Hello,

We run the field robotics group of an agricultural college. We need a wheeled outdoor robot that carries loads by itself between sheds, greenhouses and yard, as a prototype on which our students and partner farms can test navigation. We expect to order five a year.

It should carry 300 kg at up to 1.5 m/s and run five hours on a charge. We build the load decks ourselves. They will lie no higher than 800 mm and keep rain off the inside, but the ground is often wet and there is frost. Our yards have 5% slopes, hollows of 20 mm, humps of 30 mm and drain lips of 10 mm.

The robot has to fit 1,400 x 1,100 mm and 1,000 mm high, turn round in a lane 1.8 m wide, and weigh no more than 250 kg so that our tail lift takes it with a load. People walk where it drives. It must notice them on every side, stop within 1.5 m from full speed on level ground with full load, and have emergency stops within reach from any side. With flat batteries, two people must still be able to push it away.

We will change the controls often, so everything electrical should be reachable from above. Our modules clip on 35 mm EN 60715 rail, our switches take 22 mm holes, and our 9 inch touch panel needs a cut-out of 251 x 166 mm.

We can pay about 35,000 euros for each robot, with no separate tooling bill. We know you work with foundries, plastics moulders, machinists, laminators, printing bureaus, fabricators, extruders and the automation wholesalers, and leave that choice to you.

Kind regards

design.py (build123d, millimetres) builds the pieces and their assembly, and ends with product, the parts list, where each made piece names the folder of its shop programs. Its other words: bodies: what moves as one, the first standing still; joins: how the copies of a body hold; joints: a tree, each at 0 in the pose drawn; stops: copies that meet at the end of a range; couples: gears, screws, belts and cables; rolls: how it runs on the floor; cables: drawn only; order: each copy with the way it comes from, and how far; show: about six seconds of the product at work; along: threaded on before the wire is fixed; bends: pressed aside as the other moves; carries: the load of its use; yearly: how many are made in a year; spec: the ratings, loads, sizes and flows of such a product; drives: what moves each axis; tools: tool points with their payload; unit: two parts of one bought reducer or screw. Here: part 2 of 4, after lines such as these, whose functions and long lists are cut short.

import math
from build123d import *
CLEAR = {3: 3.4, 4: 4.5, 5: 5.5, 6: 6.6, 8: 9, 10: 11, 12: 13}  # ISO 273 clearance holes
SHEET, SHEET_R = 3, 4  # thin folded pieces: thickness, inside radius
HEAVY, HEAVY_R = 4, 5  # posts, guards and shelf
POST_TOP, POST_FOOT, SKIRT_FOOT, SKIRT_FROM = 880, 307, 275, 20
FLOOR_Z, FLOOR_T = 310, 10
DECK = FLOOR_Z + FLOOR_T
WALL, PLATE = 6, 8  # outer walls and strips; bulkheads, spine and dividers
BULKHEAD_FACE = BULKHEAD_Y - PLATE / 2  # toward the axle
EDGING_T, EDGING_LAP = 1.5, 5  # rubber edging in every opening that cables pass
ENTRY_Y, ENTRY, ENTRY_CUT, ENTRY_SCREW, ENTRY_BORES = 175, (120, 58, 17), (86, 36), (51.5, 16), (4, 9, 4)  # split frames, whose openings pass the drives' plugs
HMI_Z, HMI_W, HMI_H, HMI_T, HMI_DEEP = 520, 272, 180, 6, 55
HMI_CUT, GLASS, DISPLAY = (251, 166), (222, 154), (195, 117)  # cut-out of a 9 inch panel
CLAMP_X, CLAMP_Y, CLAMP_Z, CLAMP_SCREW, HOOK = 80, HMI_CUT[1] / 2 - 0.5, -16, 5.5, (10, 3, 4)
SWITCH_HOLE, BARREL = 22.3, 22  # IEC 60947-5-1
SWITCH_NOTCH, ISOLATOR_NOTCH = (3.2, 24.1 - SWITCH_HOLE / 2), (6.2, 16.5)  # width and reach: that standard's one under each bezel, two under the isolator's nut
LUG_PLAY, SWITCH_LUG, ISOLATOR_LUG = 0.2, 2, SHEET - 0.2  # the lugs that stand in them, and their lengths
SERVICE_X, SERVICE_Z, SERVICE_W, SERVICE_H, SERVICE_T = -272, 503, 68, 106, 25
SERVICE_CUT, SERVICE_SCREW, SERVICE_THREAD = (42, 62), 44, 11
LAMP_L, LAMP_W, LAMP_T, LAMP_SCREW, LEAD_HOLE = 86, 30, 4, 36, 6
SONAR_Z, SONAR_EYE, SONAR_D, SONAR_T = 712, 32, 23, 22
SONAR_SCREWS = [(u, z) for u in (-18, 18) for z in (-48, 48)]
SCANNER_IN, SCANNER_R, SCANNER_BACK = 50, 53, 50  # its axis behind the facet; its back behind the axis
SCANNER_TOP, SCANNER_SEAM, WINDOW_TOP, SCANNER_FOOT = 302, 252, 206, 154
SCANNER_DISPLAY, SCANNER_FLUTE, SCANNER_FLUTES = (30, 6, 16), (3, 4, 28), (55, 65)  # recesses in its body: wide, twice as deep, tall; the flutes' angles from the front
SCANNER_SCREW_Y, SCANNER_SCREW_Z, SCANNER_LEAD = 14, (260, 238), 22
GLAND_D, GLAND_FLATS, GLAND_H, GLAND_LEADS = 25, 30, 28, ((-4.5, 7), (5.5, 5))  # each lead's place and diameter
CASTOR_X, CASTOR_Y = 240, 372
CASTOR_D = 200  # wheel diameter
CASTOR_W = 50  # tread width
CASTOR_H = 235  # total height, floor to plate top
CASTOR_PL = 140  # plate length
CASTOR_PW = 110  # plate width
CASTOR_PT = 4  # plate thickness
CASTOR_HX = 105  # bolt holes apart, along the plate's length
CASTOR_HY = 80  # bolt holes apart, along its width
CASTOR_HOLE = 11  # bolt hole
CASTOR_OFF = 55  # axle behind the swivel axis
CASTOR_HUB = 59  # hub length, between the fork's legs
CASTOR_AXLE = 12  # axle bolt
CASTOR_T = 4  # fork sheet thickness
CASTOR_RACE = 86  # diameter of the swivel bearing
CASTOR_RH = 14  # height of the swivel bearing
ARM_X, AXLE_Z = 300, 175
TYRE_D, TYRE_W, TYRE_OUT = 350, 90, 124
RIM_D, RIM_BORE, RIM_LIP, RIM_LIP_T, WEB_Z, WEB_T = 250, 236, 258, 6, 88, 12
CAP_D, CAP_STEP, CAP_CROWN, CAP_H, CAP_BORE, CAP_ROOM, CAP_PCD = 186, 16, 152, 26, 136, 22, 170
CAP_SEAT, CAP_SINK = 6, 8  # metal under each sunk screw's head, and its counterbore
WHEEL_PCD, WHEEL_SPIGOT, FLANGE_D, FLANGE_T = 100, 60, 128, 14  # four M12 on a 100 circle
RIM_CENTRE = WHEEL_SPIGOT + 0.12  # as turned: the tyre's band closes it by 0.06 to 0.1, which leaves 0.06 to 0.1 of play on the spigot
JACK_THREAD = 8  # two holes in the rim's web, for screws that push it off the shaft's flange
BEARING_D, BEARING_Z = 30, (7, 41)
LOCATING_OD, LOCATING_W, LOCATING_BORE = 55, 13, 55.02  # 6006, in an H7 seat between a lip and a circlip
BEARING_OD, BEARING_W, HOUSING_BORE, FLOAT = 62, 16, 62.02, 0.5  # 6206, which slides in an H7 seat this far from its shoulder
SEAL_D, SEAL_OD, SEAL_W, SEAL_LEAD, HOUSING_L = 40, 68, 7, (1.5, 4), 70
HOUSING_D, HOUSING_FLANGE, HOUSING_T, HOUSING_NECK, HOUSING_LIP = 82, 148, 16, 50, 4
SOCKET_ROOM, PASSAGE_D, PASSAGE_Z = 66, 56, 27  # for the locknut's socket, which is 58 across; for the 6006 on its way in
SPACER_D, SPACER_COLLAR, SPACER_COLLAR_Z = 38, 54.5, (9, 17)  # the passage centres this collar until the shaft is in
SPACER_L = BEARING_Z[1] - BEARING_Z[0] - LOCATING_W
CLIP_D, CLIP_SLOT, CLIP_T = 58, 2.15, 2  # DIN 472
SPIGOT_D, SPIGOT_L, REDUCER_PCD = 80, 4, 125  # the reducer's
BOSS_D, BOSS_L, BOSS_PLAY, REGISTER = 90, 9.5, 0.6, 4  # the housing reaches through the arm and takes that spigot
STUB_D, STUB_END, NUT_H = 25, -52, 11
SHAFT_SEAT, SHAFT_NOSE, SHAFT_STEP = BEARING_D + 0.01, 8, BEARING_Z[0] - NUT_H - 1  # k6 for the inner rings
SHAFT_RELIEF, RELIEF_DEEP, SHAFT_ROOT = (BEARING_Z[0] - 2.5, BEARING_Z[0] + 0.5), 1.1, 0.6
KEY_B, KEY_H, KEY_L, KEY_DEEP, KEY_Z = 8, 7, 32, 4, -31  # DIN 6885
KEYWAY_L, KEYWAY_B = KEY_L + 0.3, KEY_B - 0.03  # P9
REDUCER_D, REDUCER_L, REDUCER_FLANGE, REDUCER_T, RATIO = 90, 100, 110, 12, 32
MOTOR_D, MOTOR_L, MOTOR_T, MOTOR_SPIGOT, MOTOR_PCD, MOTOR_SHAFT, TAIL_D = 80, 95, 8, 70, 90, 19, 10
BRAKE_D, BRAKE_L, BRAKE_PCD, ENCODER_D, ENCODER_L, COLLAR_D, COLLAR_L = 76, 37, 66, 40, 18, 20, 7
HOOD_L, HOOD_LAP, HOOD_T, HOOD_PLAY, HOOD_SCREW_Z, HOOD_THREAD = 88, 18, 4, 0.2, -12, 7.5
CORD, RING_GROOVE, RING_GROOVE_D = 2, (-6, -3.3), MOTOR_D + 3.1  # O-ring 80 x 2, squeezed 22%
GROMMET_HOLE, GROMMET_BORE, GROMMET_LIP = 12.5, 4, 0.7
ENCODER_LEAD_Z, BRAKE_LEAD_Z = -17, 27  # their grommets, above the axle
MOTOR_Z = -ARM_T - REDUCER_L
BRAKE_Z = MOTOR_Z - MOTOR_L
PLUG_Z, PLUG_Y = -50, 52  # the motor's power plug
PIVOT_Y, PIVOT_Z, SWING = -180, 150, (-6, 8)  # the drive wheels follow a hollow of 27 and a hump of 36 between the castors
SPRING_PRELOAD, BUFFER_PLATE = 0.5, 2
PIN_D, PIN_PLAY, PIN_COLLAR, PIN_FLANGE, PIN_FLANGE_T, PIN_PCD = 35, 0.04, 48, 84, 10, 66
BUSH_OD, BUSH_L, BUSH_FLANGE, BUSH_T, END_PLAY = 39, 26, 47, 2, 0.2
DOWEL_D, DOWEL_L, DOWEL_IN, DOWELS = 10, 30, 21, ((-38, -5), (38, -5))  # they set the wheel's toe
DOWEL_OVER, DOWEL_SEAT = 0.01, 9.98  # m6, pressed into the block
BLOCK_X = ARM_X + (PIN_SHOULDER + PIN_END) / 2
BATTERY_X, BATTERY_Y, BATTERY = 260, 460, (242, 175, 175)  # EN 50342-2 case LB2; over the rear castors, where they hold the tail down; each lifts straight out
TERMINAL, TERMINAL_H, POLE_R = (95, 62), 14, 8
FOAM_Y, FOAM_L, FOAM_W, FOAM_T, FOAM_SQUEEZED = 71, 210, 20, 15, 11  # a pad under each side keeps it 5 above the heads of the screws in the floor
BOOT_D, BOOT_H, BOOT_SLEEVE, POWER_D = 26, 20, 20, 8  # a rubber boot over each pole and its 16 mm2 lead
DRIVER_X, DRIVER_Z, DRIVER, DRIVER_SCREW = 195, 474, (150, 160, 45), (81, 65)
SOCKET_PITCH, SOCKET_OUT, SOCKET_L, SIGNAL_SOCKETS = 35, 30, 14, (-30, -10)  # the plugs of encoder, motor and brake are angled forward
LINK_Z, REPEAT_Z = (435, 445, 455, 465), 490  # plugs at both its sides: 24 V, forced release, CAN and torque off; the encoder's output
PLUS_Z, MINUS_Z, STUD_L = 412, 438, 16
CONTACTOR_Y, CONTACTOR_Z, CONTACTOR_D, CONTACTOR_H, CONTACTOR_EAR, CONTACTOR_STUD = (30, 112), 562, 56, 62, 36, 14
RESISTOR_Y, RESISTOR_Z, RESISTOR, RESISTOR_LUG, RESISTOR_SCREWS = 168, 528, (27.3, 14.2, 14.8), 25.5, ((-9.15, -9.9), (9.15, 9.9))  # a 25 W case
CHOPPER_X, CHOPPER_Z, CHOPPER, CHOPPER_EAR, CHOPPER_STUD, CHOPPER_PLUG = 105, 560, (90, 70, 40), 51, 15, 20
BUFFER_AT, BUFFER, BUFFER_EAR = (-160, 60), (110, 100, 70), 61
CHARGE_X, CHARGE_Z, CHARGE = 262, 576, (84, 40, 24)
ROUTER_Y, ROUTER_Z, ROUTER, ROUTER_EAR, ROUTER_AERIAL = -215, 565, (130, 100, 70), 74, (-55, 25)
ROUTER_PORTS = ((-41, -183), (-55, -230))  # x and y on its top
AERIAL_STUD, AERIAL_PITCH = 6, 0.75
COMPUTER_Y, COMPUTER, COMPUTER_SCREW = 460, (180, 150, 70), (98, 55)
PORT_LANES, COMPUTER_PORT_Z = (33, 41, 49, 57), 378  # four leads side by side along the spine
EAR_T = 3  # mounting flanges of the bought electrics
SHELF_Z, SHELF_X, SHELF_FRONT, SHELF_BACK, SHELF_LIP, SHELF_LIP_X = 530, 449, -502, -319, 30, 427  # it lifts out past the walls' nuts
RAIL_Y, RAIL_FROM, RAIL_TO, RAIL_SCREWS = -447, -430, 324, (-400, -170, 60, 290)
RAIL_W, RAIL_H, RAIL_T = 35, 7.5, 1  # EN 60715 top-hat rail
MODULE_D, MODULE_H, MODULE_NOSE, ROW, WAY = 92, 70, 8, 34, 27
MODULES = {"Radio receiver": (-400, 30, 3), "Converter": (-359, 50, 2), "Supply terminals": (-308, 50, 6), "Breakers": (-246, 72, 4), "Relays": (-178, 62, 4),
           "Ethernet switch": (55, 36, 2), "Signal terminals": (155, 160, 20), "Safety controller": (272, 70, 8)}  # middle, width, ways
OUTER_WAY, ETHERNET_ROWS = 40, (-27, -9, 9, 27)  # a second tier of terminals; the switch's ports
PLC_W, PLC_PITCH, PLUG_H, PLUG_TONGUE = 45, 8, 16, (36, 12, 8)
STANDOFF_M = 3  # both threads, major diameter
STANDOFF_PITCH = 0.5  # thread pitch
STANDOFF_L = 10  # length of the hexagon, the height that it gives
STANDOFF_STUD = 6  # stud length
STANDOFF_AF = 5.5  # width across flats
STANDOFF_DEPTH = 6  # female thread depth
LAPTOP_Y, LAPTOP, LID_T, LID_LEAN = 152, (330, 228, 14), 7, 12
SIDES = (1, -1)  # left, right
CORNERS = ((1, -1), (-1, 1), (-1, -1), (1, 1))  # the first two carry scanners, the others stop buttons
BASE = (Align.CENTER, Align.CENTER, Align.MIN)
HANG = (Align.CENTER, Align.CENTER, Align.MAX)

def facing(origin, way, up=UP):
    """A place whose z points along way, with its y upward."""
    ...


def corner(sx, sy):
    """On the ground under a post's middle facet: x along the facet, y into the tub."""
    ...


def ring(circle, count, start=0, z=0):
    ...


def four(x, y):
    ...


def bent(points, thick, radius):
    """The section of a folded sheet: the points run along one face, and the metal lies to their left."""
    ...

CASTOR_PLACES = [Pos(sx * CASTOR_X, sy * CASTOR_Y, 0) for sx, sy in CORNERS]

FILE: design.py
# ---------------------------------------------------------------- hub and wheel; z runs outward from the arm's face

def make_hub_housing():
    """From the wheel's side its bore steps down: the seal's seat, the floating bearing's, a passage, the locating bearing's, the lip."""
    seal, bore, passage, seat, neck, room = (d / 2 for d in (SEAL_OD, HOUSING_BORE, PASSAGE_D, LOCATING_BORE, HOUSING_NECK, SOCKET_ROOM))
    register, boss, shoulder, lip = SPIGOT_D / 2, BOSS_D / 2, BEARING_Z[1] - FLOAT, BEARING_Z[0] - HOUSING_LIP
    with BuildPart() as housing:
        with BuildSketch(Plane.XZ):
            Polygon((room, REGISTER - BOSS_L), (register, REGISTER - BOSS_L), (register, 0.5 - BOSS_L), (register + 0.5, -BOSS_L), (boss - 1, -BOSS_L), (boss, 1 - BOSS_L),
                    (boss, 0), (HOUSING_FLANGE / 2 - 1, 0), (HOUSING_FLANGE / 2, 1),
                    (HOUSING_FLANGE / 2, HOUSING_T - 1), (HOUSING_FLANGE / 2 - 1, HOUSING_T), (HOUSING_D / 2 + 4, HOUSING_T), (HOUSING_D / 2, HOUSING_T + 4),
                    (HOUSING_D / 2, HOUSING_L - 1), (HOUSING_D / 2 - 1, HOUSING_L), (seal + 0.5, HOUSING_L), (seal, HOUSING_L - 1), (seal, HOUSING_L - SEAL_W),
                    (bore + 0.5, HOUSING_L - SEAL_W), (bore, HOUSING_L - SEAL_W - 1), (bore, shoulder), (passage + 1, shoulder), (passage, shoulder - 1), (passage, PASSAGE_Z),
                    (seat, PASSAGE_Z - 1.5), (seat, BEARING_Z[0]), (neck, BEARING_Z[0]), (neck, lip), (room, lip), align=None)
        revolve(axis=Axis.Z)
        with Locations((0, 0, BEARING_Z[0] + LOCATING_W)):
            Cylinder(CLIP_D / 2, CLIP_SLOT, align=BASE, mode=Mode.SUBTRACT)
        with Locations(*ring(REDUCER_PCD, 4, 45)):
            Hole(8 / 2)
    return housing.part


def make_wheel_shaft():
    stub, nut, seat, land, spigot = STUB_D / 2 - 0.01, BEARING_D / 2, SHAFT_SEAT / 2, SEAL_D / 2, WHEEL_SPIGOT / 2 - 0.02
    step, relief, shoulder, back = SHAFT_STEP, SHAFT_RELIEF, BEARING_Z[1] + BEARING_W, WEB_Z - FLANGE_T
    with BuildPart() as shaft:
        with BuildSketch(Plane.XZ):
            Polygon((0, STUB_END), (stub - 1, STUB_END), (stub, STUB_END + 1), (stub, step), (nut - 1, step), (nut, step + 1), (nut, relief[0]),
                    (nut - RELIEF_DEEP, relief[0]), (nut - RELIEF_DEEP, relief[1]), (seat - 0.5, relief[1]), (seat, relief[1] + 0.5), (seat, shoulder - SHAFT_ROOT),
                    (seat + SHAFT_ROOT, shoulder), (land - SEAL_LEAD[0], shoulder), (land, shoulder + SEAL_LEAD[1]), (land, back - 2), (land + 2, back),
                    (FLANGE_D / 2 - 1, back), (FLANGE_D / 2, back + 1), (FLANGE_D / 2, WEB_Z - 1), (FLANGE_D / 2 - 1, WEB_Z), (spigot + SHAFT_ROOT, WEB_Z), (spigot, WEB_Z + SHAFT_ROOT),
                    (spigot, WEB_Z + SHAFT_NOSE - 1), (spigot - 1, WEB_Z + SHAFT_NOSE), (0, WEB_Z + SHAFT_NOSE), align=None)
        revolve(axis=Axis.Z)
        with BuildSketch(Plane((0, STUB_D / 2 - KEY_DEEP, KEY_Z), (0, 0, 1), (0, 1, 0))):
            SlotOverall(KEYWAY_L, KEYWAY_B)
        extrude(amount=KEY_H, mode=Mode.SUBTRACT)
        with Locations(*ring(WHEEL_PCD, 4, 45, WEB_Z)):
            Hole(12 / 2, FLANGE_T)
    return shaft.part


def make_bearing_spacer():
    with BuildPart() as spacer:
        Cylinder(SPACER_D / 2, SPACER_L, align=BASE)
        with Locations((0, 0, SPACER_COLLAR_Z[0])):
            Cylinder(SPACER_COLLAR / 2, SPACER_COLLAR_Z[1] - SPACER_COLLAR_Z[0], align=BASE)
        chamfer(spacer.edges().filter_by(GeomType.CIRCLE).group_by(SortBy.RADIUS)[-1], 0.5)
        Hole(BEARING_D / 2 + 0.1)
        chamfer(spacer.edges().filter_by(GeomType.CIRCLE).group_by(SortBy.RADIUS)[0], 0.5)
    return spacer.part


def make_rim():
    seat, bore, inner, face = RIM_D / 2, RIM_BORE / 2, TYRE_OUT - TYRE_W, WEB_Z + WEB_T
    with BuildPart() as rim:
        with BuildSketch(Plane.XZ):
            Polygon((RIM_CENTRE / 2 + 1, WEB_Z), (bore - 5, WEB_Z), (bore, WEB_Z - 5), (bore, inner - RIM_LIP_T), (RIM_LIP / 2, inner - RIM_LIP_T), (RIM_LIP / 2, inner), (seat, inner),
                    (seat, TYRE_OUT - 3), (seat - 1, TYRE_OUT), (bore + 2, TYRE_OUT), (bore, TYRE_OUT - 2), (bore, face + 10), (bore - 6, face + 8), (bore - 8, face),
                    (RIM_CENTRE / 2, face), (RIM_CENTRE / 2, WEB_Z + 1), align=None)
        revolve(axis=Axis.Z)
        with Locations(*ring(WHEEL_PCD, 4, 45, face)):
            Hole(CLEAR[12] / 2, WEB_T)
        with Locations(*ring(WHEEL_PCD, 2, 0, face)):
            Hole(JACK_THREAD / 2, WEB_T)
        with Locations(*ring(CAP_PCD, 6, 0, face)):
            Hole(4 / 2, WEB_T)
    return rim.part


def make_hub_cap():
    with BuildPart() as cap:
        with BuildSketch(Plane.XZ):
            Polygon((CAP_BORE / 2, 0), (CAP_D / 2, 0), (CAP_D / 2, CAP_STEP - 3), (CAP_D / 2 - 3, CAP_STEP), (CAP_CROWN / 2 + 3, CAP_STEP), (CAP_CROWN / 2, CAP_H - 3),
                    (CAP_CROWN / 2 - 3, CAP_H), (0, CAP_H), (0, CAP_ROOM), (CAP_BORE / 2, CAP_ROOM), align=None)
        revolve(axis=Axis.Z)
        with Locations(*ring(CAP_PCD, 6, 0, CAP_STEP)):
            CounterBoreHole(CLEAR[4] / 2, CAP_SINK / 2, CAP_STEP - CAP_SEAT)
    return cap.part


HOOD_R = (MOTOR_D + HOOD_PLAY) / 2 + HOOD_T
HOOD_SCREWS = [facing((x, y, HOOD_SCREW_Z), (x, y, 0)) for x, y, _ in ring(2 * HOOD_R, 3, 30)]
HOOD_GROMMETS = [Pos(0, -z, HOOD_L - HOOD_LAP) for z in (ENCODER_LEAD_Z, BRAKE_LEAD_Z)]


def make_brake_cover():
    """Slides over the motor's tail, with its screws outside its O-ring. Its origin is on the motor's rear face."""
    bore, end, groove = HOOD_R - HOOD_T, HOOD_L - HOOD_LAP, RING_GROOVE_D / 2
    with BuildPart() as cover:
        with BuildSketch(Plane.XZ):
            Polygon((bore, 1 - HOOD_LAP), (bore + 0.6, -HOOD_LAP), (HOOD_R, -HOOD_LAP), (HOOD_R, end - 1), (HOOD_R - 1, end), (0, end), (0, end - HOOD_T), (bore, end - HOOD_T),
                    (bore, RING_GROOVE[1]), (groove, RING_GROOVE[1]), (groove, RING_GROOVE[0]), (bore, RING_GROOVE[0]), align=None)
        revolve(axis=Axis.Z)
        with Locations(*HOOD_SCREWS):
            Hole(CLEAR[3] / 2, 2 * HOOD_T)
        with Locations(*HOOD_GROMMETS):
            Hole(GROMMET_HOLE / 2, 2 * HOOD_T)
    return cover.part

# ---------------------------------------------------------------- standard parts

ACROSS_FLATS = {5: 8, 8: 13, 10: 16, 12: 18, 16: 24}
NUT_HEIGHTS = {5: (4.7, 6.2), 8: (6.8, 9.2), 10: (8.4, 11.4), 12: (10.8, 14.4), 16: (14.8, 19.6)}  # hexagon, over the insert
CAP_HEADS = {3: (5.5, 2.5), 4: (7, 3), 5: (8.5, 4), 6: (10, 5), 8: (13, 6), 10: (16, 8)}  # ISO 4762: head, key
BUTTON_HEADS = {3: (5.7, 1.65, 2), 4: (7.6, 2.2, 2.5), 5: (9.5, 2.75, 3), 6: (10.5, 3.3, 4)}  # ISO 7380: head, height, key


def make_cap_screw(d, length):
    head, key = CAP_HEADS[d]
    with BuildPart() as screw:
        Cylinder(head / 2, d, align=BASE)
        Cylinder(d / 2, length, align=HANG)
        with BuildSketch(Plane.XY.offset(d)):
            RegularPolygon(key / 2, 6, major_radius=False)
        extrude(amount=-0.55 * d, mode=Mode.SUBTRACT)
    return screw.part


def make_button_screw(d, length):
    head, high, key = BUTTON_HEADS[d]
    with BuildPart() as screw:
        with BuildSketch(Plane.XZ):
            with BuildLine():
                Polyline((0.65 * key, high), (0, high), (0, -length), (d / 2, -length), (d / 2, 0), (head / 2, 0), (head / 2, 0.15 * high))
                RadiusArc((head / 2, 0.15 * high), (0.65 * key, high), -0.6 * head)
            make_face()
        revolve(axis=Axis.Z)
        with BuildSketch(Plane.XY.offset(high)):
            RegularPolygon(key / 2, 6, major_radius=False)
        extrude(amount=-0.6 * high, mode=Mode.SUBTRACT)
    return screw.part


def make_hex_bolt(d, length):
    with BuildPart() as bolt:
        with BuildSketch():
            RegularPolygon(ACROSS_FLATS[d] / 2, 6, major_radius=False)
        extrude(amount=0.625 * d)
        Cylinder(d / 2, length, align=HANG)
    return bolt.part


def make_nut(d, insert=True):
    hexagon, whole = NUT_HEIGHTS[d]
    with BuildPart() as nut:
        with BuildSketch():
            RegularPolygon(ACROSS_FLATS[d] / 2, 6, major_radius=False)
        extrude(amount=hexagon)
        if insert:
            with Locations((0, 0, hexagon)):
                Cone(0.47 * ACROSS_FLATS[d], 0.4 * ACROSS_FLATS[d], whole - hexagon, align=BASE)
        Hole(d / 2)
    return nut.part


def make_ring(bore, outside, high):
    """A washer, a rubber ring or a plain hub."""
    with BuildPart() as part:
        Cylinder(outside / 2, high, align=BASE)
        Hole(bore / 2)
    return part.part


def make_standoff():
    up, down = (Align.CENTER, Align.CENTER, Align.MIN), (Align.CENTER, Align.CENTER, Align.MAX)
    with BuildPart() as standoff:
        Cylinder(0.59 * STANDOFF_AF, STANDOFF_L, align=up)
        chamfer(standoff.edges().filter_by(GeomType.CIRCLE), 0.08 * STANDOFF_AF)  # turned ends, which cut the hexagon's corners
        with BuildSketch():
            RegularPolygon(STANDOFF_AF / 2, 6, major_radius=False, rotation=30)
        extrude(amount=STANDOFF_L, mode=Mode.INTERSECT)
        with Locations((0, 0, STANDOFF_L)):
            Cylinder(STANDOFF_M / 2, STANDOFF_DEPTH, align=down, mode=Mode.SUBTRACT)  # female thread, at its major diameter
        Cylinder(STANDOFF_M / 2 - 0.65 * STANDOFF_PITCH, 1.5 * STANDOFF_PITCH, align=down)  # undercut
        with Locations((0, 0, -1.5 * STANDOFF_PITCH)):
            Cylinder(STANDOFF_M / 2, STANDOFF_STUD - 1.5 * STANDOFF_PITCH, align=down)  # stud
        chamfer(standoff.edges().group_by(Axis.Z)[0], 0.6 * STANDOFF_PITCH)
    return standoff.part


def make_set_screw(d, length):
    with BuildPart() as screw:
        Cylinder(d / 2, length, align=HANG)
        chamfer(screw.edges().sort_by(Axis.Z)[0], 0.12 * d)
        with BuildSketch():
            RegularPolygon(d / 4, 6, major_radius=False)
        extrude(amount=-0.6 * d, mode=Mode.SUBTRACT)
    return screw.part


def make_dowel():
    with BuildPart() as dowel:
        Cylinder((DOWEL_D + DOWEL_OVER) / 2, DOWEL_L, align=BASE)
        chamfer(dowel.edges().sort_by(Axis.Z)[0], 0.6)
        fillet(dowel.edges().sort_by(Axis.Z)[-1], 0.8)
    return dowel.part


def make_gland():
    """Its halves close round leads that have their plugs on; they are drawn as one."""
    with BuildPart() as gland:
        with BuildSketch():
            RegularPolygon(GLAND_FLATS / 2, 6, major_radius=False)
        extrude(amount=3.5)
        with BuildSketch(Plane.XZ):
            Polygon((0, -8), (GLAND_D / 2, -8), (GLAND_D / 2, 5.5), (GLAND_FLATS / 2, 5.5), (GLAND_FLATS / 2, GLAND_H - 6), (GLAND_D / 2, GLAND_H), (0, GLAND_H), align=None)
        revolve(axis=Axis.Z)
        for x, d in GLAND_LEADS:
            with Locations((x, 0)):
                Hole(d / 2)
    return gland.part


def make_entry_frame():
    """Its halves close round three slit rubber inserts, which grip the leads; they are drawn as one."""
    with BuildPart() as frame:
        with BuildSketch():
            RectangleRounded(*ENTRY[:2], 5)
            with Locations(*four(*ENTRY_SCREW)):
                Circle(CLEAR[5] / 2, mode=Mode.SUBTRACT)
            for k, d in enumerate(ENTRY_BORES, -1):
                with Locations((k * SOCKET_PITCH, 0)):
                    Circle(d / 2, mode=Mode.SUBTRACT)
        extrude(amount=ENTRY[2])
    return frame.part


def make_grommet():
    """Pushed in from outside until its tapered lip springs out behind the wall; its membrane is drawn stretched round the lead."""
    r, bore = GROMMET_HOLE / 2, GROMMET_BORE / 2
    with BuildPart() as grommet:
        with BuildSketch(Plane.XZ):
            Polygon((bore, 2), (r + 1.2, 2), (r + 2, 1.2), (r + 2, 0), (r, 0), (r, -HOOD_T), (r + GROMMET_LIP, -HOOD_T), (r - 0.8, -HOOD_T - 2.5), (bore, -HOOD_T - 2.5), align=None)
        revolve(axis=Axis.Z)
    return grommet.part


def make_o_ring():
    with BuildPart() as seal:
        Torus((MOTOR_D + CORD) / 2, CORD / 2)
    return seal.part


def make_edging(wide, tall, radius, wall):
    """Lines an opening in a plate of that wall, and laps both of its faces."""
    with BuildPart() as edging:
        for grown, half, mode in ((EDGING_LAP, wall / 2 + EDGING_T, Mode.ADD), (2 * EDGING_LAP, wall / 2, Mode.SUBTRACT), (0, wall / 2, Mode.ADD), (-EDGING_T, wall, Mode.SUBTRACT)):
            with BuildSketch():
                if 2 * radius < tall:
                    RectangleRounded(wide + 2 * grown, tall + 2 * grown, radius + grown)
                else:
                    SlotOverall(wide + 2 * grown, tall + 2 * grown)
            extrude(amount=half, both=True, mode=mode)
    return edging.part


# ---------------------------------------------------------------- bought drive parts but for the tyre

def make_tyre():
    # The rubber and the steel band under it, which is 5 thick and 0.6 tight on the rim, are one solid
    with BuildPart() as tyre:
        with BuildSketch(Plane.XZ) as section:
            Polygon((RIM_D / 2 - 0.3, 0), (TYRE_D / 2 - 22, 0), (TYRE_D / 2, 4), (TYRE_D / 2, TYRE_W - 4), (TYRE_D / 2 - 22, TYRE_W), (RIM_D / 2 - 0.3, TYRE_W), align=None)
            fillet(section.vertices().group_by(Axis.X)[-1], 12)
        revolve(axis=Axis.Z)
    return tyre.part


def make_bearing_inner(wide, land):
    with BuildPart() as inner:
        Cylinder(land / 2, wide, align=BASE)
        Hole(BEARING_D / 2)
        chamfer(inner.edges().filter_by(GeomType.CIRCLE).group_by(SortBy.RADIUS)[0], 1)
    return inner.part


def make_bearing_outer(outside, wide, land, recess):
    with BuildPart() as outer:
        Cylinder(outside / 2, wide, align=BASE)
        chamfer(outer.edges().filter_by(GeomType.CIRCLE), 1)
        with Locations((0, 0, 0), (0, 0, wide)):  # the seals lie in from the faces
            Cylinder(recess / 2, 1, mode=Mode.SUBTRACT)
        Hole(land / 2 + 0.1)
    return outer.part


def make_circlip():
    with BuildPart() as clip:
        with BuildSketch():
            Circle(CLIP_D / 2)
            with Locations((0, -1.1)):
                Circle(CLIP_D / 2 - 4.4, mode=Mode.SUBTRACT)
            with Locations((0, -CLIP_D / 2)):
                Rectangle(19, 16)
                Rectangle(8.1, 20, mode=Mode.SUBTRACT)
            Circle(CLIP_D / 2, mode=Mode.INTERSECT)
            with Locations((-6.5, 5 - CLIP_D / 2), (6.5, 5 - CLIP_D / 2)):
                Circle(2.5 / 2, mode=Mode.SUBTRACT)
        extrude(amount=CLIP_T)
    return clip.part


def make_shaft_seal():
    """The air side lies on z = 0."""
    r, out = SEAL_D / 2, SEAL_OD / 2 + 0.1
    with BuildPart() as seal:
        with BuildSketch(Plane.XZ):
            Polygon((out - 0.8, 0), (out, 0.7), (out, SEAL_W - 0.7), (out - 0.8, SEAL_W), (out - 3, SEAL_W), (out - 3, 2), (r + 2.1, 2), (r + 2.5, 6.6), (r + 1.6, 6.6),
                    (r, 5), (r + 1.4, 2), (r, 0.7), (r, 0.3), (r + 1.5, 0), align=None)
        revolve(axis=Axis.Z)
    return seal.part


def make_shaft_nut():
    with BuildPart() as nut:
        Cylinder(47 / 2, NUT_H - 1, align=BASE)
        with PolarLocations(47 / 2, 4):
            Box(4, 5, NUT_H, align=BASE, mode=Mode.SUBTRACT)
        Cylinder(38 / 2, NUT_H, align=BASE)
        Hole(BEARING_D / 2)
    return nut.part


def make_key():
    with BuildPart() as key:
        with BuildSketch():
            SlotOverall(KEY_L, KEY_B)
        extrude(amount=KEY_H)
        chamfer(key.edges().filter_by(Plane.XY), 0.3)
    return key.part


def make_bush():
    with BuildPart() as bush:
        Cylinder(BUSH_OD / 2 + 0.04, BUSH_L - BUSH_T, align=HANG)  # oversize, for an H7 bore
        chamfer(bush.edges().sort_by(Axis.Z)[0], 0.7)
        Cylinder(BUSH_FLANGE / 2, BUSH_T, align=BASE)
        Hole(PIN_D / 2)
        chamfer(bush.edges().group_by(Axis.Z)[-1].sort_by(SortBy.RADIUS)[0], 0.8)
    return bush.part


def make_reducer_housing():
    """Its output face lies on z = 0."""
    with BuildPart() as housing:
        with BuildSketch():
            RectangleRounded(REDUCER_FLANGE, REDUCER_FLANGE, 10)
            with Locations(*ring(REDUCER_PCD, 4, 45)):
                Circle(CLEAR[8] / 2, mode=Mode.SUBTRACT)
        extrude(amount=-REDUCER_T)
        Cylinder(SPIGOT_D / 2 - 0.02, SPIGOT_L, align=BASE)
        Cylinder(REDUCER_D / 2, REDUCER_L, align=HANG)
        with BuildSketch(Plane.XY.offset(-REDUCER_L)):
            RectangleRounded(MOTOR_D, MOTOR_D, 6)
        extrude(amount=16)
        with BuildSketch(Plane.XZ):  # the room for the two planet stages
            Polygon((0, -REDUCER_L), (MOTOR_SPIGOT / 2, -REDUCER_L), (MOTOR_SPIGOT / 2, 4 - REDUCER_L), (15.1, 4 - REDUCER_L), (15.1, -80), (22.5, -80), (22.5, -57.1),
                    (37, -57.1), (37, -22.1), (22.6, -22.1), (22.6, SPIGOT_L), (0, SPIGOT_L), align=None)
        revolve(axis=Axis.Z, mode=Mode.SUBTRACT)
        with Locations(*ring(MOTOR_PCD, 4, 45, -REDUCER_L)):
            Hole(5 / 2, 14)
    return housing.part


def make_reducer_output():
    with BuildPart() as carrier:
        with Locations((0, 0, SPIGOT_L - 1)):
            Cylinder(45 / 2, 26, align=HANG)
        with Locations((0, 0, -22.2)):
            Cylinder(72 / 2, 34.8, align=HANG)
        with Locations((0, 0, -46.8)):  # the sun runs in here
            Cylinder(20.4 / 2, 12, align=HANG, mode=Mode.SUBTRACT)
        with Locations((0, 0, -45)):
            Cylinder(STUB_D / 2, 50, align=BASE, mode=Mode.SUBTRACT)
            Box(KEY_B, STUB_D / 2 + 3.3, 50, align=(Align.CENTER, Align.MIN, Align.MIN), mode=Mode.SUBTRACT)
    return carrier.part


def make_reducer_input():
    with BuildPart() as sun:
        with Locations((0, 0, 5 - REDUCER_L)):
            Cylinder(30 / 2, 37, align=BASE)
        with Locations((0, 0, -79.9)):
            Cylinder(44 / 2, 22.7, align=BASE)
            Cylinder(20 / 2, 32.9, align=BASE)
        with Locations((0, 0, -REDUCER_L)):
            Cylinder(MOTOR_SHAFT / 2, 36, align=BASE, mode=Mode.SUBTRACT)
            Box(6, MOTOR_SHAFT / 2 + 2.8, 36, align=(Align.CENTER, Align.MIN, Align.MIN), mode=Mode.SUBTRACT)
    return sun.part


def make_motor_stator():
    """Its flange lies on z = 0."""
    with BuildPart() as stator:
        with BuildSketch():
            RectangleRounded(MOTOR_D, MOTOR_D, 6)
            with Locations(*ring(MOTOR_PCD, 4, 45)):
                Circle(CLEAR[5] / 2, mode=Mode.SUBTRACT)
        extrude(amount=-MOTOR_T)
        Cylinder(MOTOR_SPIGOT / 2 - 0.02, 3, align=BASE)
        Cylinder(MOTOR_D / 2, MOTOR_L, align=HANG)
        chamfer(stator.edges().sort_by(Axis.Z)[0], 1)
        with Locations((0, PLUG_Y, PLUG_Z)):
            Box(22, 16, 28, align=(Align.CENTER, Align.MAX, Align.CENTER))
        with BuildSketch(Plane.XZ):
            Polygon((0, -MOTOR_L), (6.1, -MOTOR_L), (6.1, 14 - MOTOR_L), (24.5, 14 - MOTOR_L), (24.5, -12), (10.1, -12), (10.1, 3), (0, 3), align=None)
        revolve(axis=Axis.Z, mode=Mode.SUBTRACT)
        with Locations(Location((0, 0, -MOTOR_L), (180, 0, 0))):
            with Locations(*ring(BRAKE_PCD, 3, 90)):
                Hole(4 / 2, 13)
            with Locations(*[at * Pos(0, 0, MOTOR_D / 2 - HOOD_R) for at in HOOD_SCREWS]):
                Hole(3 / 2, HOOD_THREAD)
    return stator.part


def make_motor_rotor():
    tail = -MOTOR_L - BRAKE_L - ENCODER_L - COLLAR_L
    with BuildPart() as rotor:
        with BuildSketch(Plane.XZ):
            Polygon((0, tail), (TAIL_D / 2, tail), (TAIL_D / 2, -MOTOR_L - 5), (6, -MOTOR_L - 5), (6, 14.2 - MOTOR_L), (24, 14.2 - MOTOR_L), (24, -12.2), (10, -12.2), (10, 4),
                    (MOTOR_SHAFT / 2, 4), (MOTOR_SHAFT / 2, 35), (0, 35), align=None)
        revolve(axis=Axis.Z)
        with Locations((0, 0, 8)):  # keys for the sun gear and the brake's hub
            Box(6, MOTOR_SHAFT / 2 + 2.5, 25, align=(Align.CENTER, Align.MIN, Align.MIN))
        with Locations((0, 0, -MOTOR_L - 7)):
            Box(3, TAIL_D / 2 + 1.2, 10, align=(Align.CENTER, Align.MAX, Align.MAX))
    return rotor.part


def make_brake_body():
    """Friction flange, armature and coil body, held apart by three sleeves."""
    with BuildPart() as body:
        Cylinder(BRAKE_D / 2, BRAKE_L, align=BASE)
        chamfer(body.edges().sort_by(Axis.Z)[-1], 0.8)
        with Locations((0, 0, 5)):
            Cylinder(BRAKE_D, 5.5, align=BASE, mode=Mode.SUBTRACT)
        with Locations(*ring(BRAKE_PCD, 3, 90)):
            Cylinder(7 / 2, 15, align=BASE)
            Hole(4.3 / 2)
        Hole(19 / 2)
    return body.part


def make_brake_rotor():
    with BuildPart() as rotor:
        with Locations((0, 0, 5.1)):
            Cylinder(57 / 2, 5.3, align=BASE)
            Cylinder(18 / 2, 14, align=BASE)
            Box(3, TAIL_D / 2 + 1.4, 14, align=(Align.CENTER, Align.MIN, Align.MIN), mode=Mode.SUBTRACT)
        Hole(TAIL_D / 2)
    return rotor.part


def make_encoder_body():
    with BuildPart() as body:
        with BuildSketch():  # tether with three arms
            with PolarLocations(BRAKE_PCD / 4, 3, 90):
                SlotCenterToCenter(BRAKE_PCD / 2, 9)
            with Locations(*ring(BRAKE_PCD, 3, 90)):
                Circle(4.3 / 2, mode=Mode.SUBTRACT)
        extrude(amount=2)
        Cylinder(ENCODER_D / 2, ENCODER_L, align=BASE)
        Hole(16.2 / 2)
    return body.part


COLLAR_SCREW = facing((0, COLLAR_D / 2, ENCODER_L + COLLAR_L / 2), (0, 1, 0))


def make_encoder_hub():
    with BuildPart() as hub:
        with Locations((0, 0, ENCODER_L + 0.6)):
            Cylinder(16 / 2, ENCODER_L - 1, align=HANG)
            Cylinder(COLLAR_D / 2, COLLAR_L - 0.6, align=BASE)
        Hole(TAIL_D / 2)
        with Locations(COLLAR_SCREW):
            Hole(3 / 2, COLLAR_D / 2)
    return hub.part


def make_buffer_plate(d, high, stud):
    with BuildPart() as plate:
        Cylinder(d / 2, BUFFER_PLATE, align=BASE)
        Cylinder(stud / 2, FLOOR_T - 1, align=HANG)
    return plate.part


def make_buffer_rubber(d, high, stud):
    with BuildPart() as rubber:
        with Locations((0, 0, BUFFER_PLATE)):
            Cylinder(d / 2, high - BUFFER_PLATE, align=BASE)
        fillet(rubber.edges().sort_by(Axis.Z)[-1], 6)
    return rubber.part


# ---------------------------------------------------------------- castors; the plate's top is z = 0, and the wheel trails toward -x

def make_castor_plate():
    with BuildPart() as plate:
        with Locations((0, 0, -CASTOR_PT / 2)):
            Box(CASTOR_PL, CASTOR_PW, CASTOR_PT)
        fillet(plate.edges().filter_by(Axis.Z), 2.5 * CASTOR_PT)
        with GridLocations(CASTOR_HX, CASTOR_HY, 2, 2):
            Hole(CASTOR_HOLE / 2)
        with Locations((0, 0, -CASTOR_PT)):  # upper ball race
            Cone(0.36 * CASTOR_RACE, 0.46 * CASTOR_RACE, 0.45 * CASTOR_RH, rotation=(180, 0, 0), align=(Align.CENTER, Align.CENTER, Align.MIN))
        floor = CASTOR_PT + CASTOR_RH + CASTOR_T
        with Locations((0, 0, -floor / 2 - 0.2)):  # king pin, riveted under the fork
            Cylinder(CASTOR_AXLE / 2 + 1, floor + 0.4 - CASTOR_PT)
        with Locations((0, 0, -floor - 0.2)):
            Cone(0.8 * CASTOR_AXLE + 1, 0.6 * CASTOR_AXLE, 0.3 * CASTOR_AXLE, rotation=(180, 0, 0), align=(Align.CENTER, Align.CENTER, Align.MIN))
        Cylinder(0.8 * CASTOR_AXLE, CASTOR_PT, mode=Mode.SUBTRACT)  # the pin's head lies sunk in the plate
    return plate.part


def make_castor_fork():
    top, axle = -CASTOR_PT - CASTOR_RH, CASTOR_D / 2 - CASTOR_H
    with BuildPart() as fork:
        with BuildSketch(Plane.YZ):  # bent sheet: a crown and two legs
            with Locations((0, top - CASTOR_H)):
                RectangleRounded(CASTOR_HUB + 2 * CASTOR_T, 2 * CASTOR_H, 2.5 * CASTOR_T)
                RectangleRounded(CASTOR_HUB, 2 * CASTOR_H - 2 * CASTOR_T, 1.5 * CASTOR_T, mode=Mode.SUBTRACT)
        extrude(amount=2 * CASTOR_D, both=True)
        with BuildSketch(Plane.XZ):  # outline from the side
            with Locations((-CASTOR_OFF, axle)):
                Circle(1.3 * CASTOR_AXLE)
            with Locations((0, top - CASTOR_RH / 2)):
                Rectangle(CASTOR_RACE, CASTOR_RH)
            make_hull()
        extrude(amount=CASTOR_D, both=True, mode=Mode.INTERSECT)
        with Locations((0, 0, top)):  # lower ball race
            Cone(CASTOR_RACE / 2, 0.46 * CASTOR_RACE, 0.5 * CASTOR_RH, align=(Align.CENTER, Align.CENTER, Align.MIN))
        with Locations((0, 0, top)):
            Cylinder(CASTOR_AXLE / 2 + 1.1, 3 * CASTOR_RH, mode=Mode.SUBTRACT)
        with Locations(Location((-CASTOR_OFF, 0, axle), (90, 0, 0))):
            Cylinder(CASTOR_AXLE / 2, CASTOR_HUB + 2 * CASTOR_T + 1.6 * CASTOR_AXLE)
        for side in (-1, 1):  # bolt head and nut
            with BuildSketch(Plane((-CASTOR_OFF, side * (CASTOR_HUB / 2 + CASTOR_T), axle), (1, 0, 0), (0, side, 0))):
                RegularPolygon(0.8 * CASTOR_AXLE, 6, major_radius=False)
            extrude(amount=0.65 * CASTOR_AXLE)
    return fork.part


def make_castor_wheel():
    with BuildPart() as wheel:
        with Locations(Location((-CASTOR_OFF, 0, CASTOR_D / 2 - CASTOR_H), (90, 0, 0))):
            Cylinder(CASTOR_D / 2, CASTOR_W)
        fillet(wheel.edges().filter_by(GeomType.CIRCLE), 0.16 * CASTOR_W)
        for side in (-1, 1):
            with Locations(Location((-CASTOR_OFF, side * CASTOR_W / 2, CASTOR_D / 2 - CASTOR_H), (90, 0, 0))):
                Cylinder(0.38 * CASTOR_D, 0.06 * CASTOR_W, mode=Mode.SUBTRACT)  # the rim lies in from the tread
                Cylinder(0.33 * CASTOR_D, 0.6 * CASTOR_W, mode=Mode.SUBTRACT)
        with Locations(Location((-CASTOR_OFF, 0, CASTOR_D / 2 - CASTOR_H), (90, 0, 0))):
            Cylinder(0.9 * CASTOR_AXLE + 2, CASTOR_HUB - 0.4)
            Cylinder(CASTOR_AXLE / 2 + 0.1, 2 * CASTOR_HUB, mode=Mode.SUBTRACT)
    return wheel.part


# ---------------------------------------------------------------- bought parts on the panel and the posts; z points out of the sheet

CLAMPS = [Rot(0, 0, turn) * Pos(s * CLAMP_X, CLAMP_Y, CLAMP_Z) for turn in (0, 180) for s in SIDES]


def make_panel_frame():
    with BuildPart() as panel:
        with BuildSketch():
            RectangleRounded(HMI_W, HMI_H, 3)
        extrude(amount=HMI_T)
        chamfer(panel.edges().group_by(Axis.Z)[-1], 2)
        with BuildSketch(Plane.XY.offset(HMI_T)):
            Rectangle(GLASS[0] + 12, GLASS[1] + 10)
        extrude(amount=-1, mode=Mode.SUBTRACT)
        with Locations((0, 0, HMI_T)):
            Box(GLASS[0] + 2.4, GLASS[1] + 2.4, 3, align=HANG, mode=Mode.SUBTRACT)
        with BuildSketch():
            RectangleRounded(HMI_CUT[0] - 1, 2 * CLAMP_Y, 3)
        extrude(amount=-HMI_DEEP)
        with Locations(*CLAMPS):
            Box(*HOOK, align=(Align.CENTER, Align.MAX, Align.CENTER), mode=Mode.SUBTRACT)
    return panel.part


def make_panel_glass():
    with BuildPart() as glass:
        with Locations((0, 0, HMI_T - 1)):
            Box(*GLASS, 2, align=HANG)
        with Locations((0, -6, HMI_T - 1)):
            Box(*DISPLAY, 0.4, align=HANG, mode=Mode.SUBTRACT)
    return glass.part


def make_panel_clamp():
    """Hooks into the panel's case; its set screw draws the bezel onto the sheet."""
    with BuildPart() as clamp:
        Box(16, 10, 12, align=(Align.CENTER, Align.MIN, Align.CENTER))
        Box(*HOOK, align=(Align.CENTER, Align.MAX, Align.CENTER))
        with Locations((0, CLAMP_SCREW)):
            Hole(4 / 2)
    return clamp.part

def make_service_port():
    with BuildPart() as port:
        with BuildSketch():
            RectangleRounded(SERVICE_W, SERVICE_H, 5)
        extrude(amount=SERVICE_T)
        fillet(port.edges().group_by(Axis.Z)[-1], 4)
        with BuildSketch(Plane.XY.offset(12)):  # the seam under the flap
            Rectangle(SERVICE_W, SERVICE_H)
            RectangleRounded(SERVICE_W - 3, SERVICE_H - 3, 4, mode=Mode.SUBTRACT)
        extrude(amount=1, mode=Mode.SUBTRACT)
        with Locations(facing((0, SERVICE_H / 2 - 5, SERVICE_T - 5), (1, 0, 0))):  # hinge
            Cylinder(6.5, SERVICE_W - 14)
        with Locations((0, 15 - SERVICE_H / 2, SERVICE_T)):  # lock
            Cylinder(9, 3, align=BASE)
        with Locations((0, 15 - SERVICE_H / 2, SERVICE_T + 3)):
            Box(2, 10, 4, mode=Mode.SUBTRACT)
        with BuildSketch():
            RectangleRounded(SERVICE_CUT[0] - 1, SERVICE_CUT[1] - 1, 3)
        extrude(amount=-20)
        with Locations((0, -SERVICE_SCREW), (0, SERVICE_SCREW)):
            Hole(4 / 2, SERVICE_THREAD)
    return port.part


SWITCH_NUT_H = 5


def make_switch_nut():
    with BuildPart() as nut:
        with BuildSketch():
            Circle(14.5)
            with PolarLocations(14.5, 12):
                Circle(1.2, mode=Mode.SUBTRACT)
            Circle(BARREL / 2, mode=Mode.SUBTRACT)
        extrude(amount=-SWITCH_NUT_H)
    return nut.part


CONTACTS_DEEP, BARREL_L, CARRIER_Z, CONTACT_PITCH, CONTACT_Z = 48, 16, -10, 10, 14
RELEASE_SEAT = -WALL - SWITCH_NUT_H - CARRIER_Z  # behind the thick rear wall the contacts' carrier tightens on the nut


def make_contact_blocks(count=2):
    with BuildPart() as blocks:
        with BuildSketch(Plane.XY.offset(CARRIER_Z)):
            RectangleRounded(29, 34, 2)
        extrude(amount=-12)
        with Locations((0, 0, CARRIER_Z)):
            Hole(BARREL / 2, BARREL_L + CARRIER_Z)
        with Locations((0, 0, CARRIER_Z - 12)):
            with GridLocations(CONTACT_PITCH, 0, count, 1):
                Box(9.6, 38, CONTACTS_DEEP + CARRIER_Z - 12, align=HANG)
        with Locations((0, 0, -CONTACTS_DEEP)):
            with GridLocations(CONTACT_PITCH, 2 * CONTACT_Z, count, 2):
                Hole(3, 2)
    return blocks.part


def make_bezel(foot, top, high, bore, deep):
    """The fixed part of a 22 mm switch: a collar in front of the sheet, a threaded barrel through it, and a lug in its notch."""
    with BuildPart() as bezel:
        with BuildSketch(Plane.XZ):
            Polygon((0, -BARREL_L), (BARREL / 2, -BARREL_L), (BARREL / 2, 0), (foot / 2, 0), (foot / 2, 3), (top / 2, high - 1.5), (top / 2 - 1.5, high),
                    (bore / 2 + 0.1, high), (bore / 2 + 0.1, high - deep), (0, high - deep), align=None)
        revolve(axis=Axis.Z)
        Box(SWITCH_NOTCH[0] - LUG_PLAY, SWITCH_NOTCH[1] - LUG_PLAY, SWITCH_LUG, align=(Align.CENTER, Align.MIN, Align.MAX))
    return bezel.part


def make_button():
    with BuildPart() as button:
        with Locations((0, 0, 5)):
            Cylinder(24 / 2, 13, align=BASE)
        fillet(button.edges().sort_by(Axis.Z)[-1], 2)
    return button.part


def make_stop_head():
    with BuildPart() as head:
        with Locations((0, 0, 30)):
            Cylinder(34 / 2, 16, align=BASE)
        fillet(head.edges().sort_by(Axis.Z)[-1], 7)
        with Locations((0, 0, 15)):
            Cylinder(24 / 2, 15, align=BASE)
    return head.part


def make_key_lock():
    """The plug with its key, and the spare key on their ring."""
    with BuildPart() as lock:
        with Locations((0, 0, 4)):
            Cylinder(19 / 2, 28, align=BASE)
        with BuildSketch(Plane.YZ):
            with Locations((0, 34)):
                Rectangle(8, 10)
            with Locations((0, 47)):
                RectangleRounded(24, 22, 7)
        extrude(amount=1.2, both=True)
        with Locations((0, -10, 53)):
            Torus(8, 0.9)
        with BuildSketch(Plane((0, -15, 54), (0, 0, 1), (1, 0, 0))):
            with Locations(Rot(0, 0, -35)):
                RectangleRounded(20, 18, 7, align=(Align.CENTER, Align.MIN))
                Rectangle(7, 38, align=(Align.CENTER, Align.MIN))
        extrude(amount=1.2, both=True)
    return lock.part


def make_release_lock():
    """The plug without its key, which the service staff keep."""
    with BuildPart() as lock:
        with Locations((0, 0, 1)):
            Cylinder(19 / 2, 11, align=BASE)
        with Locations((0, 0, 3)):
            Box(2.4, 8, 9, align=BASE, mode=Mode.SUBTRACT)
    return lock.part


ISOLATOR_DEEP, ISOLATOR_STUD = 62, 14


def make_isolator_body():
    with BuildPart() as body:
        with Locations((0, 0, -SHEET)):
            Cylinder(54 / 2, ISOLATOR_DEEP - SHEET - 16, align=HANG)
            Cylinder(BARREL / 2, SHEET + 18, align=BASE)
            Box(ISOLATOR_NOTCH[0] - LUG_PLAY, 2 * (ISOLATOR_NOTCH[1] - LUG_PLAY), ISOLATOR_LUG, align=BASE)  # two lugs take the lever's torque into the panel
        with Locations(*[(0, s * ISOLATOR_STUD, -ISOLATOR_DEEP) for s in SIDES]):
            Cylinder(7, 16, align=BASE)
        with Locations((0, 0, 18)):
            Hole(14.2 / 2, 16)
        with Locations((0, 0, 2)):  # bayonet: the handle comes out only when it is off
            Cylinder(17.6 / 2, 4.1, align=BASE, mode=Mode.SUBTRACT)
            Box(17.2, 3.4, 16, align=BASE, mode=Mode.SUBTRACT)
    return body.part


def make_isolator_nut():
    with BuildPart() as nut:
        Cylinder(36 / 2, 16, align=BASE)
        chamfer(nut.edges().sort_by(Axis.Z)[-1], 2)
        Hole(BARREL / 2)
    return nut.part


def make_isolator_handle():
    with BuildPart() as handle:
        with BuildSketch(Plane.XY.offset(30)) as grip:
            Polygon((-11, 0), (-4, -72), (4, -72), (11, 0), align=None)
            fillet(grip.vertices().group_by(Axis.Y)[0], 3)
            Circle(15)
        extrude(amount=14)
        with Locations((0, 0, 18.2)):
            Cylinder(13, 12, align=BASE)
        with Locations((0, 0, 2)):
            Cylinder(14 / 2, 17, align=BASE)
            Box(3, 17, 4, align=BASE)
    return handle.part


def make_lamp_base():
    with BuildPart() as base:
        with BuildSketch():
            SlotOverall(LAMP_L, LAMP_W)
            with GridLocations(2 * LAMP_SCREW, 0, 2, 1):
                Circle(CLEAR[3] / 2, mode=Mode.SUBTRACT)
        extrude(amount=LAMP_T)
    return base.part


def make_lamp_lens():
    with BuildPart() as lens:
        with BuildSketch(Plane.XY.offset(LAMP_T)):
            RectangleRounded(2 * LAMP_SCREW - 8, LAMP_W - 4, 9)
        extrude(amount=7)
        fillet(lens.edges().group_by(Axis.Z)[-1], 3)
        with Locations((0, 0, LAMP_T + 7)):
            with GridLocations(20, 0, 3, 1):
                Cone(8.5, 4, 3, align=BASE)
    return lens.part


def make_sounder():
    with BuildPart() as sounder:
        with BuildSketch(Plane.XZ):
            with BuildLine():
                Polyline((0, 20), (0, -26), (BARREL / 2, -26), (BARREL / 2, 0), (25, 0), (25, 9))
                RadiusArc((25, 9), (0, 20), -34)
            make_face()
        revolve(axis=Axis.Z)
    return sounder.part


def make_sonar():
    """Its case lies behind the post's facet, its two transducers stand 1 proud of the front."""
    with BuildPart() as sonar:
        with BuildSketch(Plane.XY.offset(-HEAVY)):
            RectangleRounded(44, 106, 3)
        extrude(amount=-SONAR_T)
        with Locations((0, -SONAR_EYE, 1), (0, SONAR_EYE, 1)):
            Cylinder(SONAR_D / 2, HEAVY + 1, align=HANG)
            Hole(SONAR_D / 2 - 4, 1)
        with Locations(*[(u, z, -HEAVY) for u, z in SONAR_SCREWS]):
            Hole(3 / 2, 9)
    return sonar.part


def scanner_outline(radius):
    with BuildSketch() as outline:
        Rectangle(2 * radius, SCANNER_BACK, align=(Align.CENTER, Align.MIN))
        fillet(outline.vertices().group_by(Axis.Y)[-1], 8)
        Circle(radius)
        with Locations((0, SCANNER_BACK)):
            Rectangle(2 * radius, radius, align=(Align.CENTER, Align.MIN), mode=Mode.SUBTRACT)
    return outline.sketch


def scanner_holes(z):
    return [facing((s * SCANNER_R, SCANNER_SCREW_Y, z), (s, 0, 0)) for s in SIDES]


def make_scanner_base():
    with BuildPart() as base:
        extrude(Pos(0, 0, SCANNER_SEAM) * scanner_outline(SCANNER_R), amount=SKIRT_FOOT - SCANNER_SEAM - 2)
        chamfer(base.faces().sort_by(Axis.Z)[-1].edges(), 2.5)
        extrude(Pos(0, 0, SCANNER_SEAM) * scanner_outline(SCANNER_R - 3), amount=SCANNER_TOP - SCANNER_SEAM)
        fillet(base.faces().sort_by(Axis.Z)[-1].edges(), 4)
        with Locations(*scanner_holes(SCANNER_SCREW_Z[0])):
            Hole(5 / 2, 11)
    return base.part


def make_scanner_body():
    with BuildPart() as body:
        extrude(Pos(0, 0, WINDOW_TOP) * scanner_outline(SCANNER_R), amount=SCANNER_SEAM - WINDOW_TOP)
        chamfer(body.faces().sort_by(Axis.Z)[0].edges(), 6)
        for size, angles in ((SCANNER_DISPLAY, [0]), (SCANNER_FLUTE, [s * angle for s in SIDES for angle in SCANNER_FLUTES])):
            with Locations(*[Rot(0, 0, angle) * Pos(0, -SCANNER_R, (WINDOW_TOP + 6 + SCANNER_SEAM) / 2) for angle in angles]):
                Box(*size, mode=Mode.SUBTRACT)
        with Locations(*scanner_holes(SCANNER_SCREW_Z[1])):
            Hole(5 / 2, 11)
    return body.part


def make_scanner_window():
    with BuildPart() as window:
        with BuildSketch(Plane.XZ):
            Polygon((0, SCANNER_FOOT), (42, SCANNER_FOOT), (45, SCANNER_FOOT + 3), (45, SCANNER_FOOT + 12), (43, SCANNER_FOOT + 12), (40, WINDOW_TOP), (0, WINDOW_TOP), align=None)
        revolve(axis=Axis.Z)
    return window.part


# ---------------------------------------------------------------- bought electrics in the tub

def make_rail():
    half = [(RAIL_W / 2 - 4, 0), (RAIL_W / 2 - 4, RAIL_H - RAIL_T), (RAIL_W / 2, RAIL_H - RAIL_T)]
    with BuildPart() as rail:
        extrude(Plane.YZ.offset(RAIL_FROM) * bent([(-y, z) for y, z in half[::-1]] + half, RAIL_T, 0.8), amount=RAIL_TO - RAIL_FROM)
        with Locations(*[(x, 0) for x in RAIL_SCREWS]):
            Hole(CLEAR[5] / 2)
    return rail.part


def rail_foot(deep, high):
    """The section of anything that clips over the rail's lips."""
    with BuildSketch() as section:
        with Locations((0, 3)):
            Rectangle(deep, high - 3, align=(Align.CENTER, Align.MIN))
        Rectangle(RAIL_W - 1.2, RAIL_H, align=(Align.CENTER, Align.MIN), mode=Mode.SUBTRACT)
        with Locations((0, RAIL_H)):
            Rectangle(RAIL_W + 0.1, RAIL_T + 0.05, align=(Align.CENTER, Align.MAX), mode=Mode.SUBTRACT)
    return section.sketch


def make_module(wide, ways, shoulder=MODULE_H, tiers=(WAY,)):
    """A rail module with a raised nose between two rows of terminals, in so many ways side by side."""
    with BuildPart() as module:
        extrude(Plane.YZ * rail_foot(MODULE_D, shoulder), amount=wide / 2, both=True)
        with Locations((0, 0, shoulder)):
            with GridLocations(wide / ways, 0, ways, 1):
                Box(wide / ways - 1, 45, MODULE_H + MODULE_NOSE - shoulder, align=BASE)
            if shoulder == MODULE_H:
                for tier in tiers:
                    with GridLocations(wide / ways, 2 * tier, ways, 2):
                        Hole(2.5, 4)
            else:  # sockets for its plugs
                with GridLocations(0, 2 * ROW, 1, 2):
                    Box(*PLUG_TONGUE, align=HANG, mode=Mode.SUBTRACT)
    return module.part


def make_ethernet_switch():
    """With a plug in each of its eight ports."""
    x, wide, ways = MODULES["Ethernet switch"]
    with BuildPart() as case:
        extrude(Plane.YZ * rail_foot(MODULE_D, MODULE_H), amount=wide / 2, both=True)
        with Locations(*[(0, y, MODULE_H) for y in ETHERNET_ROWS]):
            with GridLocations(wide / ways, 0, ways, 1):
                Box(13, 10, SOCKET_L, align=BASE)
    return case.part


def make_terminal_plug():
    with BuildPart() as plug:
        Box(PLC_W - 3, 22, PLUG_H, align=HANG)
        with Locations((0, 0, -PLUG_H)):
            Box(*PLUG_TONGUE, align=HANG)
        with GridLocations(PLC_PITCH, OUTER_WAY - WAY, 5, 2):
            Box(5, 4, 6, mode=Mode.SUBTRACT)
    return plug.part


def make_end_clamp():
    with BuildPart() as clamp:
        extrude(Plane.YZ * rail_foot(50, 35), amount=4, both=True)
    return clamp.part


def make_aerial(long, lean, thick):
    with BuildPart() as aerial:
        Cylinder(5, 14, align=BASE)
        Cylinder(AERIAL_STUD / 2, AERIAL_STUD, align=HANG)
        with Locations(Location((0, 0, 10), lean)):
            Cylinder(thick / 2, long, align=BASE)
    return aerial.part


def make_receiver():
    with BuildPart() as receiver:
        add(make_module(*MODULES["Radio receiver"][1:]))
        with Locations((0, 0, MODULE_H + MODULE_NOSE)):
            Hole(AERIAL_STUD / 2, AERIAL_STUD + 2)
    return receiver.part


def make_battery():
    with BuildPart() as battery:
        Box(*BATTERY, align=BASE)
        fillet(battery.edges(), 6)
        with Locations(*[(s * TERMINAL[0], TERMINAL[1], BATTERY[2]) for s in SIDES]):
            Cylinder(POLE_R, TERMINAL_H, align=BASE)
    return battery.part


def make_terminal_boot():
    """Stretched over the pole and its lug; its sleeve points along y."""
    with BuildPart() as boot:
        Cylinder(BOOT_D / 2, BOOT_H, align=BASE)
        fillet(boot.edges().sort_by(Axis.Z)[-1], 4)
        with Locations(facing((0, 0, TERMINAL_H / 2), (0, 1, 0))):
            Cylinder(POWER_D / 2 + 2, BOOT_SLEEVE, align=BASE)
            Cylinder(POWER_D / 2, BOOT_SLEEVE, align=BASE, mode=Mode.SUBTRACT)
        Cylinder(POLE_R - 0.2, TERMINAL_H, align=BASE, mode=Mode.SUBTRACT)
    return boot.part


def make_battery_pad():
    with BuildPart() as pad:
        Box(FOAM_L, FOAM_W, FOAM_T, align=BASE)
    return pad.part


def make_resistor():
    with BuildPart() as resistor:
        Box(*RESISTOR, align=BASE)
        fillet(resistor.edges().filter_by(Axis.X).group_by(Axis.Z)[-1], 4)
        with Locations(*RESISTOR_SCREWS):
            Box(9, 8.2, 2.5, align=BASE)
            Hole(3.2 / 2)
        with Locations((0, 0, RESISTOR[2] / 2)):
            Cylinder(2, 2 * RESISTOR_LUG, rotation=(0, 90, 0))
    return resistor.part


def make_case(size, screws, hole=5):
    """A case on a flange that takes its screws."""
    with BuildPart() as case:
        Box(*size, align=BASE)
        fillet(case.edges().filter_by(Axis.Z), 4)
        with BuildSketch():
            RectangleRounded(2 * screws[-1][0] + 12, size[1] - 10, 4)
            with Locations(*screws):
                Circle(CLEAR[hole] / 2, mode=Mode.SUBTRACT)
        extrude(amount=EAR_T)
    return case.part


ROUTER_SOCKET = facing((ROUTER_AERIAL[0], ROUTER[1] / 2, ROUTER_AERIAL[1]), (0, 1, 0))


def make_router():
    with BuildPart() as router:
        add(make_case(ROUTER, [(-ROUTER_EAR, 0), (ROUTER_EAR, 0)]))
        with Locations(ROUTER_SOCKET):
            Hole(AERIAL_STUD / 2, AERIAL_STUD + 2)
        with Locations(*[(ROUTER_Y - y, ROUTER[1] / 2, -x - PLATE / 2) for x, y in ROUTER_PORTS]):  # Ethernet plugs
            Box(13, 2 * SOCKET_L, 10)
    return router.part


def make_driver():
    with BuildPart() as driver:
        add(make_case(DRIVER, four(*DRIVER_SCREW)))
        with Locations((0, DRIVER[1] / 2 - 46, DRIVER[2])):  # heat sink
            with GridLocations(0, 14, 1, 7):
                Box(DRIVER[0] - 8, 4, 25, align=BASE)
        with Locations(*[(0, z - DRIVER_Z, DRIVER[2]) for z in (PLUS_Z, MINUS_Z)]):
            Cylinder(7, STUD_L, align=BASE)
        for places, wide in (([(x, -DRIVER[1] / 2) for x in (-SOCKET_PITCH, SOCKET_PITCH)] + [(x, DRIVER[1] / 2) for x in SIGNAL_SOCKETS], 16), ([(0, -DRIVER[1] / 2)], 32)):
            with Locations(*[(x, y, SOCKET_OUT) for x, y in places]):  # keyed plugs
                Box(wide, 2 * SOCKET_L, 14)
        with Locations(*[(0, z - DRIVER_Z, SOCKET_OUT) for z in (*LINK_Z, REPEAT_Z)]):  # keyed plugs at both its sides
            Box(DRIVER[0] + 2 * SOCKET_L, 9, 14)
    return driver.part


def make_chopper():
    with BuildPart() as chopper:
        add(make_case(CHOPPER, [(-CHOPPER_EAR, 0), (CHOPPER_EAR, 0)]))
        with Locations(*[(s * CHOPPER_STUD, 0, CHOPPER[2]) for s in SIDES]):
            Cylinder(7, STUD_L, align=BASE)
        with Locations((CHOPPER[0] / 2, CHOPPER_PLUG, CHOPPER[2] / 2)):  # the resistor's plug
            Box(2 * SOCKET_L, 16, 14)
    return chopper.part


def make_buffer_battery():
    with BuildPart() as battery:
        add(make_case(BUFFER, [(-BUFFER_EAR, 0), (BUFFER_EAR, 0)]))
        with Locations(*[(s * SOCKET_PITCH, 0, BUFFER[2]) for s in SIDES]):  # plugs for its supply and its output
            Box(16, 14, SOCKET_L, align=BASE)
    return battery.part


def make_contactor():
    with BuildPart() as contactor:
        Cylinder(CONTACTOR_D / 2, CONTACTOR_H, align=BASE)
        fillet(contactor.edges().sort_by(Axis.Z)[-1], 3)
        with BuildSketch():
            SlotCenterToCenter(2 * CONTACTOR_EAR, 16, rotation=90)
            with GridLocations(0, 2 * CONTACTOR_EAR, 1, 2):
                Circle(CLEAR[5] / 2, mode=Mode.SUBTRACT)
        extrude(amount=EAR_T)
        with Locations(*[(s * CONTACTOR_STUD, 0, CONTACTOR_H) for s in SIDES]):
            Cylinder(7, STUD_L, align=BASE)
    return contactor.part


def make_charging_plug():
    with BuildPart() as plug:
        Box(*CHARGE, align=BASE)
        fillet(plug.edges().filter_by(Axis.X).group_by(Axis.Z)[-1], 5)
        with Locations((CHARGE[0] / 2, 0, CHARGE[2])):  # the stepped mating end
            Box(48, CHARGE[1], 16, mode=Mode.SUBTRACT)
        with Locations(*[(0, s * CHARGE[1] / 4) for s in SIDES]):
            Hole(CLEAR[4] / 2)
    return plug.part


def make_computer():
    with BuildPart() as computer:
        add(make_case(COMPUTER, four(*COMPUTER_SCREW)))
        with Locations((0, 0, COMPUTER[2])):
            with GridLocations(14, 0, 12, 1):
                Box(4, COMPUTER[1] - 10, 12, align=BASE)
        with Locations((sum(PORT_LANES[:2]) / 2, -COMPUTER[1] / 2, COMPUTER_PORT_Z - DECK)):  # plugs for Ethernet and supply
            Box(22, 2 * SOCKET_L, 12)
    return computer.part


def make_laptop():
    """Its hinge edge lies on y = 0."""
    with BuildPart() as lid:
        with BuildSketch():
            RectangleRounded(LAPTOP[0], LAPTOP[1] - 2, 8, align=(Align.CENTER, Align.MIN))
        extrude(amount=LID_T)
        fillet(lid.edges().group_by(Axis.Z)[-1], 3)
    with BuildPart() as laptop:
        with BuildSketch():
            RectangleRounded(*LAPTOP[:2], 8, align=(Align.CENTER, Align.MIN))
        extrude(amount=LAPTOP[2])
        chamfer(laptop.edges().group_by(Axis.Z)[0], 4)
        with Locations((0, 78, LAPTOP[2])):
            with GridLocations(20, 19, 14, 6):
                Box(16, 15, 1.5, align=BASE)
        with Locations((0, 180, LAPTOP[2])):
            Box(100, 60, 1, mode=Mode.SUBTRACT)
        with Locations(Location((0, 2, 5), (90 + LID_LEAN, 0, 0))):
            add(lid.part)
    return laptop.part

# ---------------------------------------------------------------- where every copy stands

FLIP = Rot(180, 0, 0)


def each(places, *inner):
    return [at * more for at in places for more in inner]


def spots(points, z=0):
    return [Pos(p[0], p[1], z) for p in points]


def behind(places, deep):
    """For the nuts of screws at these places, so far under their heads."""
    return each(places, Pos(0, 0, -deep) * FLIP)


def on_spine(side, y, z):
    return facing((side * PLATE / 2, y, z), (side, 0, 0))


def on_rear_bulkhead(x, z):
    return facing((x, BULKHEAD_FACE, z), (0, -1, 0))


def in_rear_bay(x, z):
    return facing((x, BULKHEAD_FACE + PLATE, z), (0, 1, 0))


def on_rail(x):
    return Pos(x, RAIL_Y, SHELF_Z)


POSTS = [corner(*c) for c in CORNERS]
HUBS = [facing((s * ARM_X, 0, AXLE_Z), (s, 0, 0)) for s in SIDES]
PIVOTS = [facing((s * ARM_X, PIVOT_Y, PIVOT_Z), (s, 0, 0)) for s in SIDES]
BLOCKS = [facing((s * BLOCK_X, PIVOT_Y, PIVOT_Z), (-1, 0, 0)) for s in SIDES]
CASTOR_PADS = [Location((s * CASTOR_X, -CASTOR_Y, CASTOR_H), (0, 0, 90 - 90 * s)) for s in SIDES]
MOTORS, BRAKES = each(HUBS, Pos(0, 0, MOTOR_Z)), each(HUBS, Pos(0, 0, BRAKE_Z) * FLIP)
CASTORS = each(CASTOR_PLACES, Pos(0, 0, CASTOR_H))
FORKS = each(CASTORS, Rot(0, 0, -90))
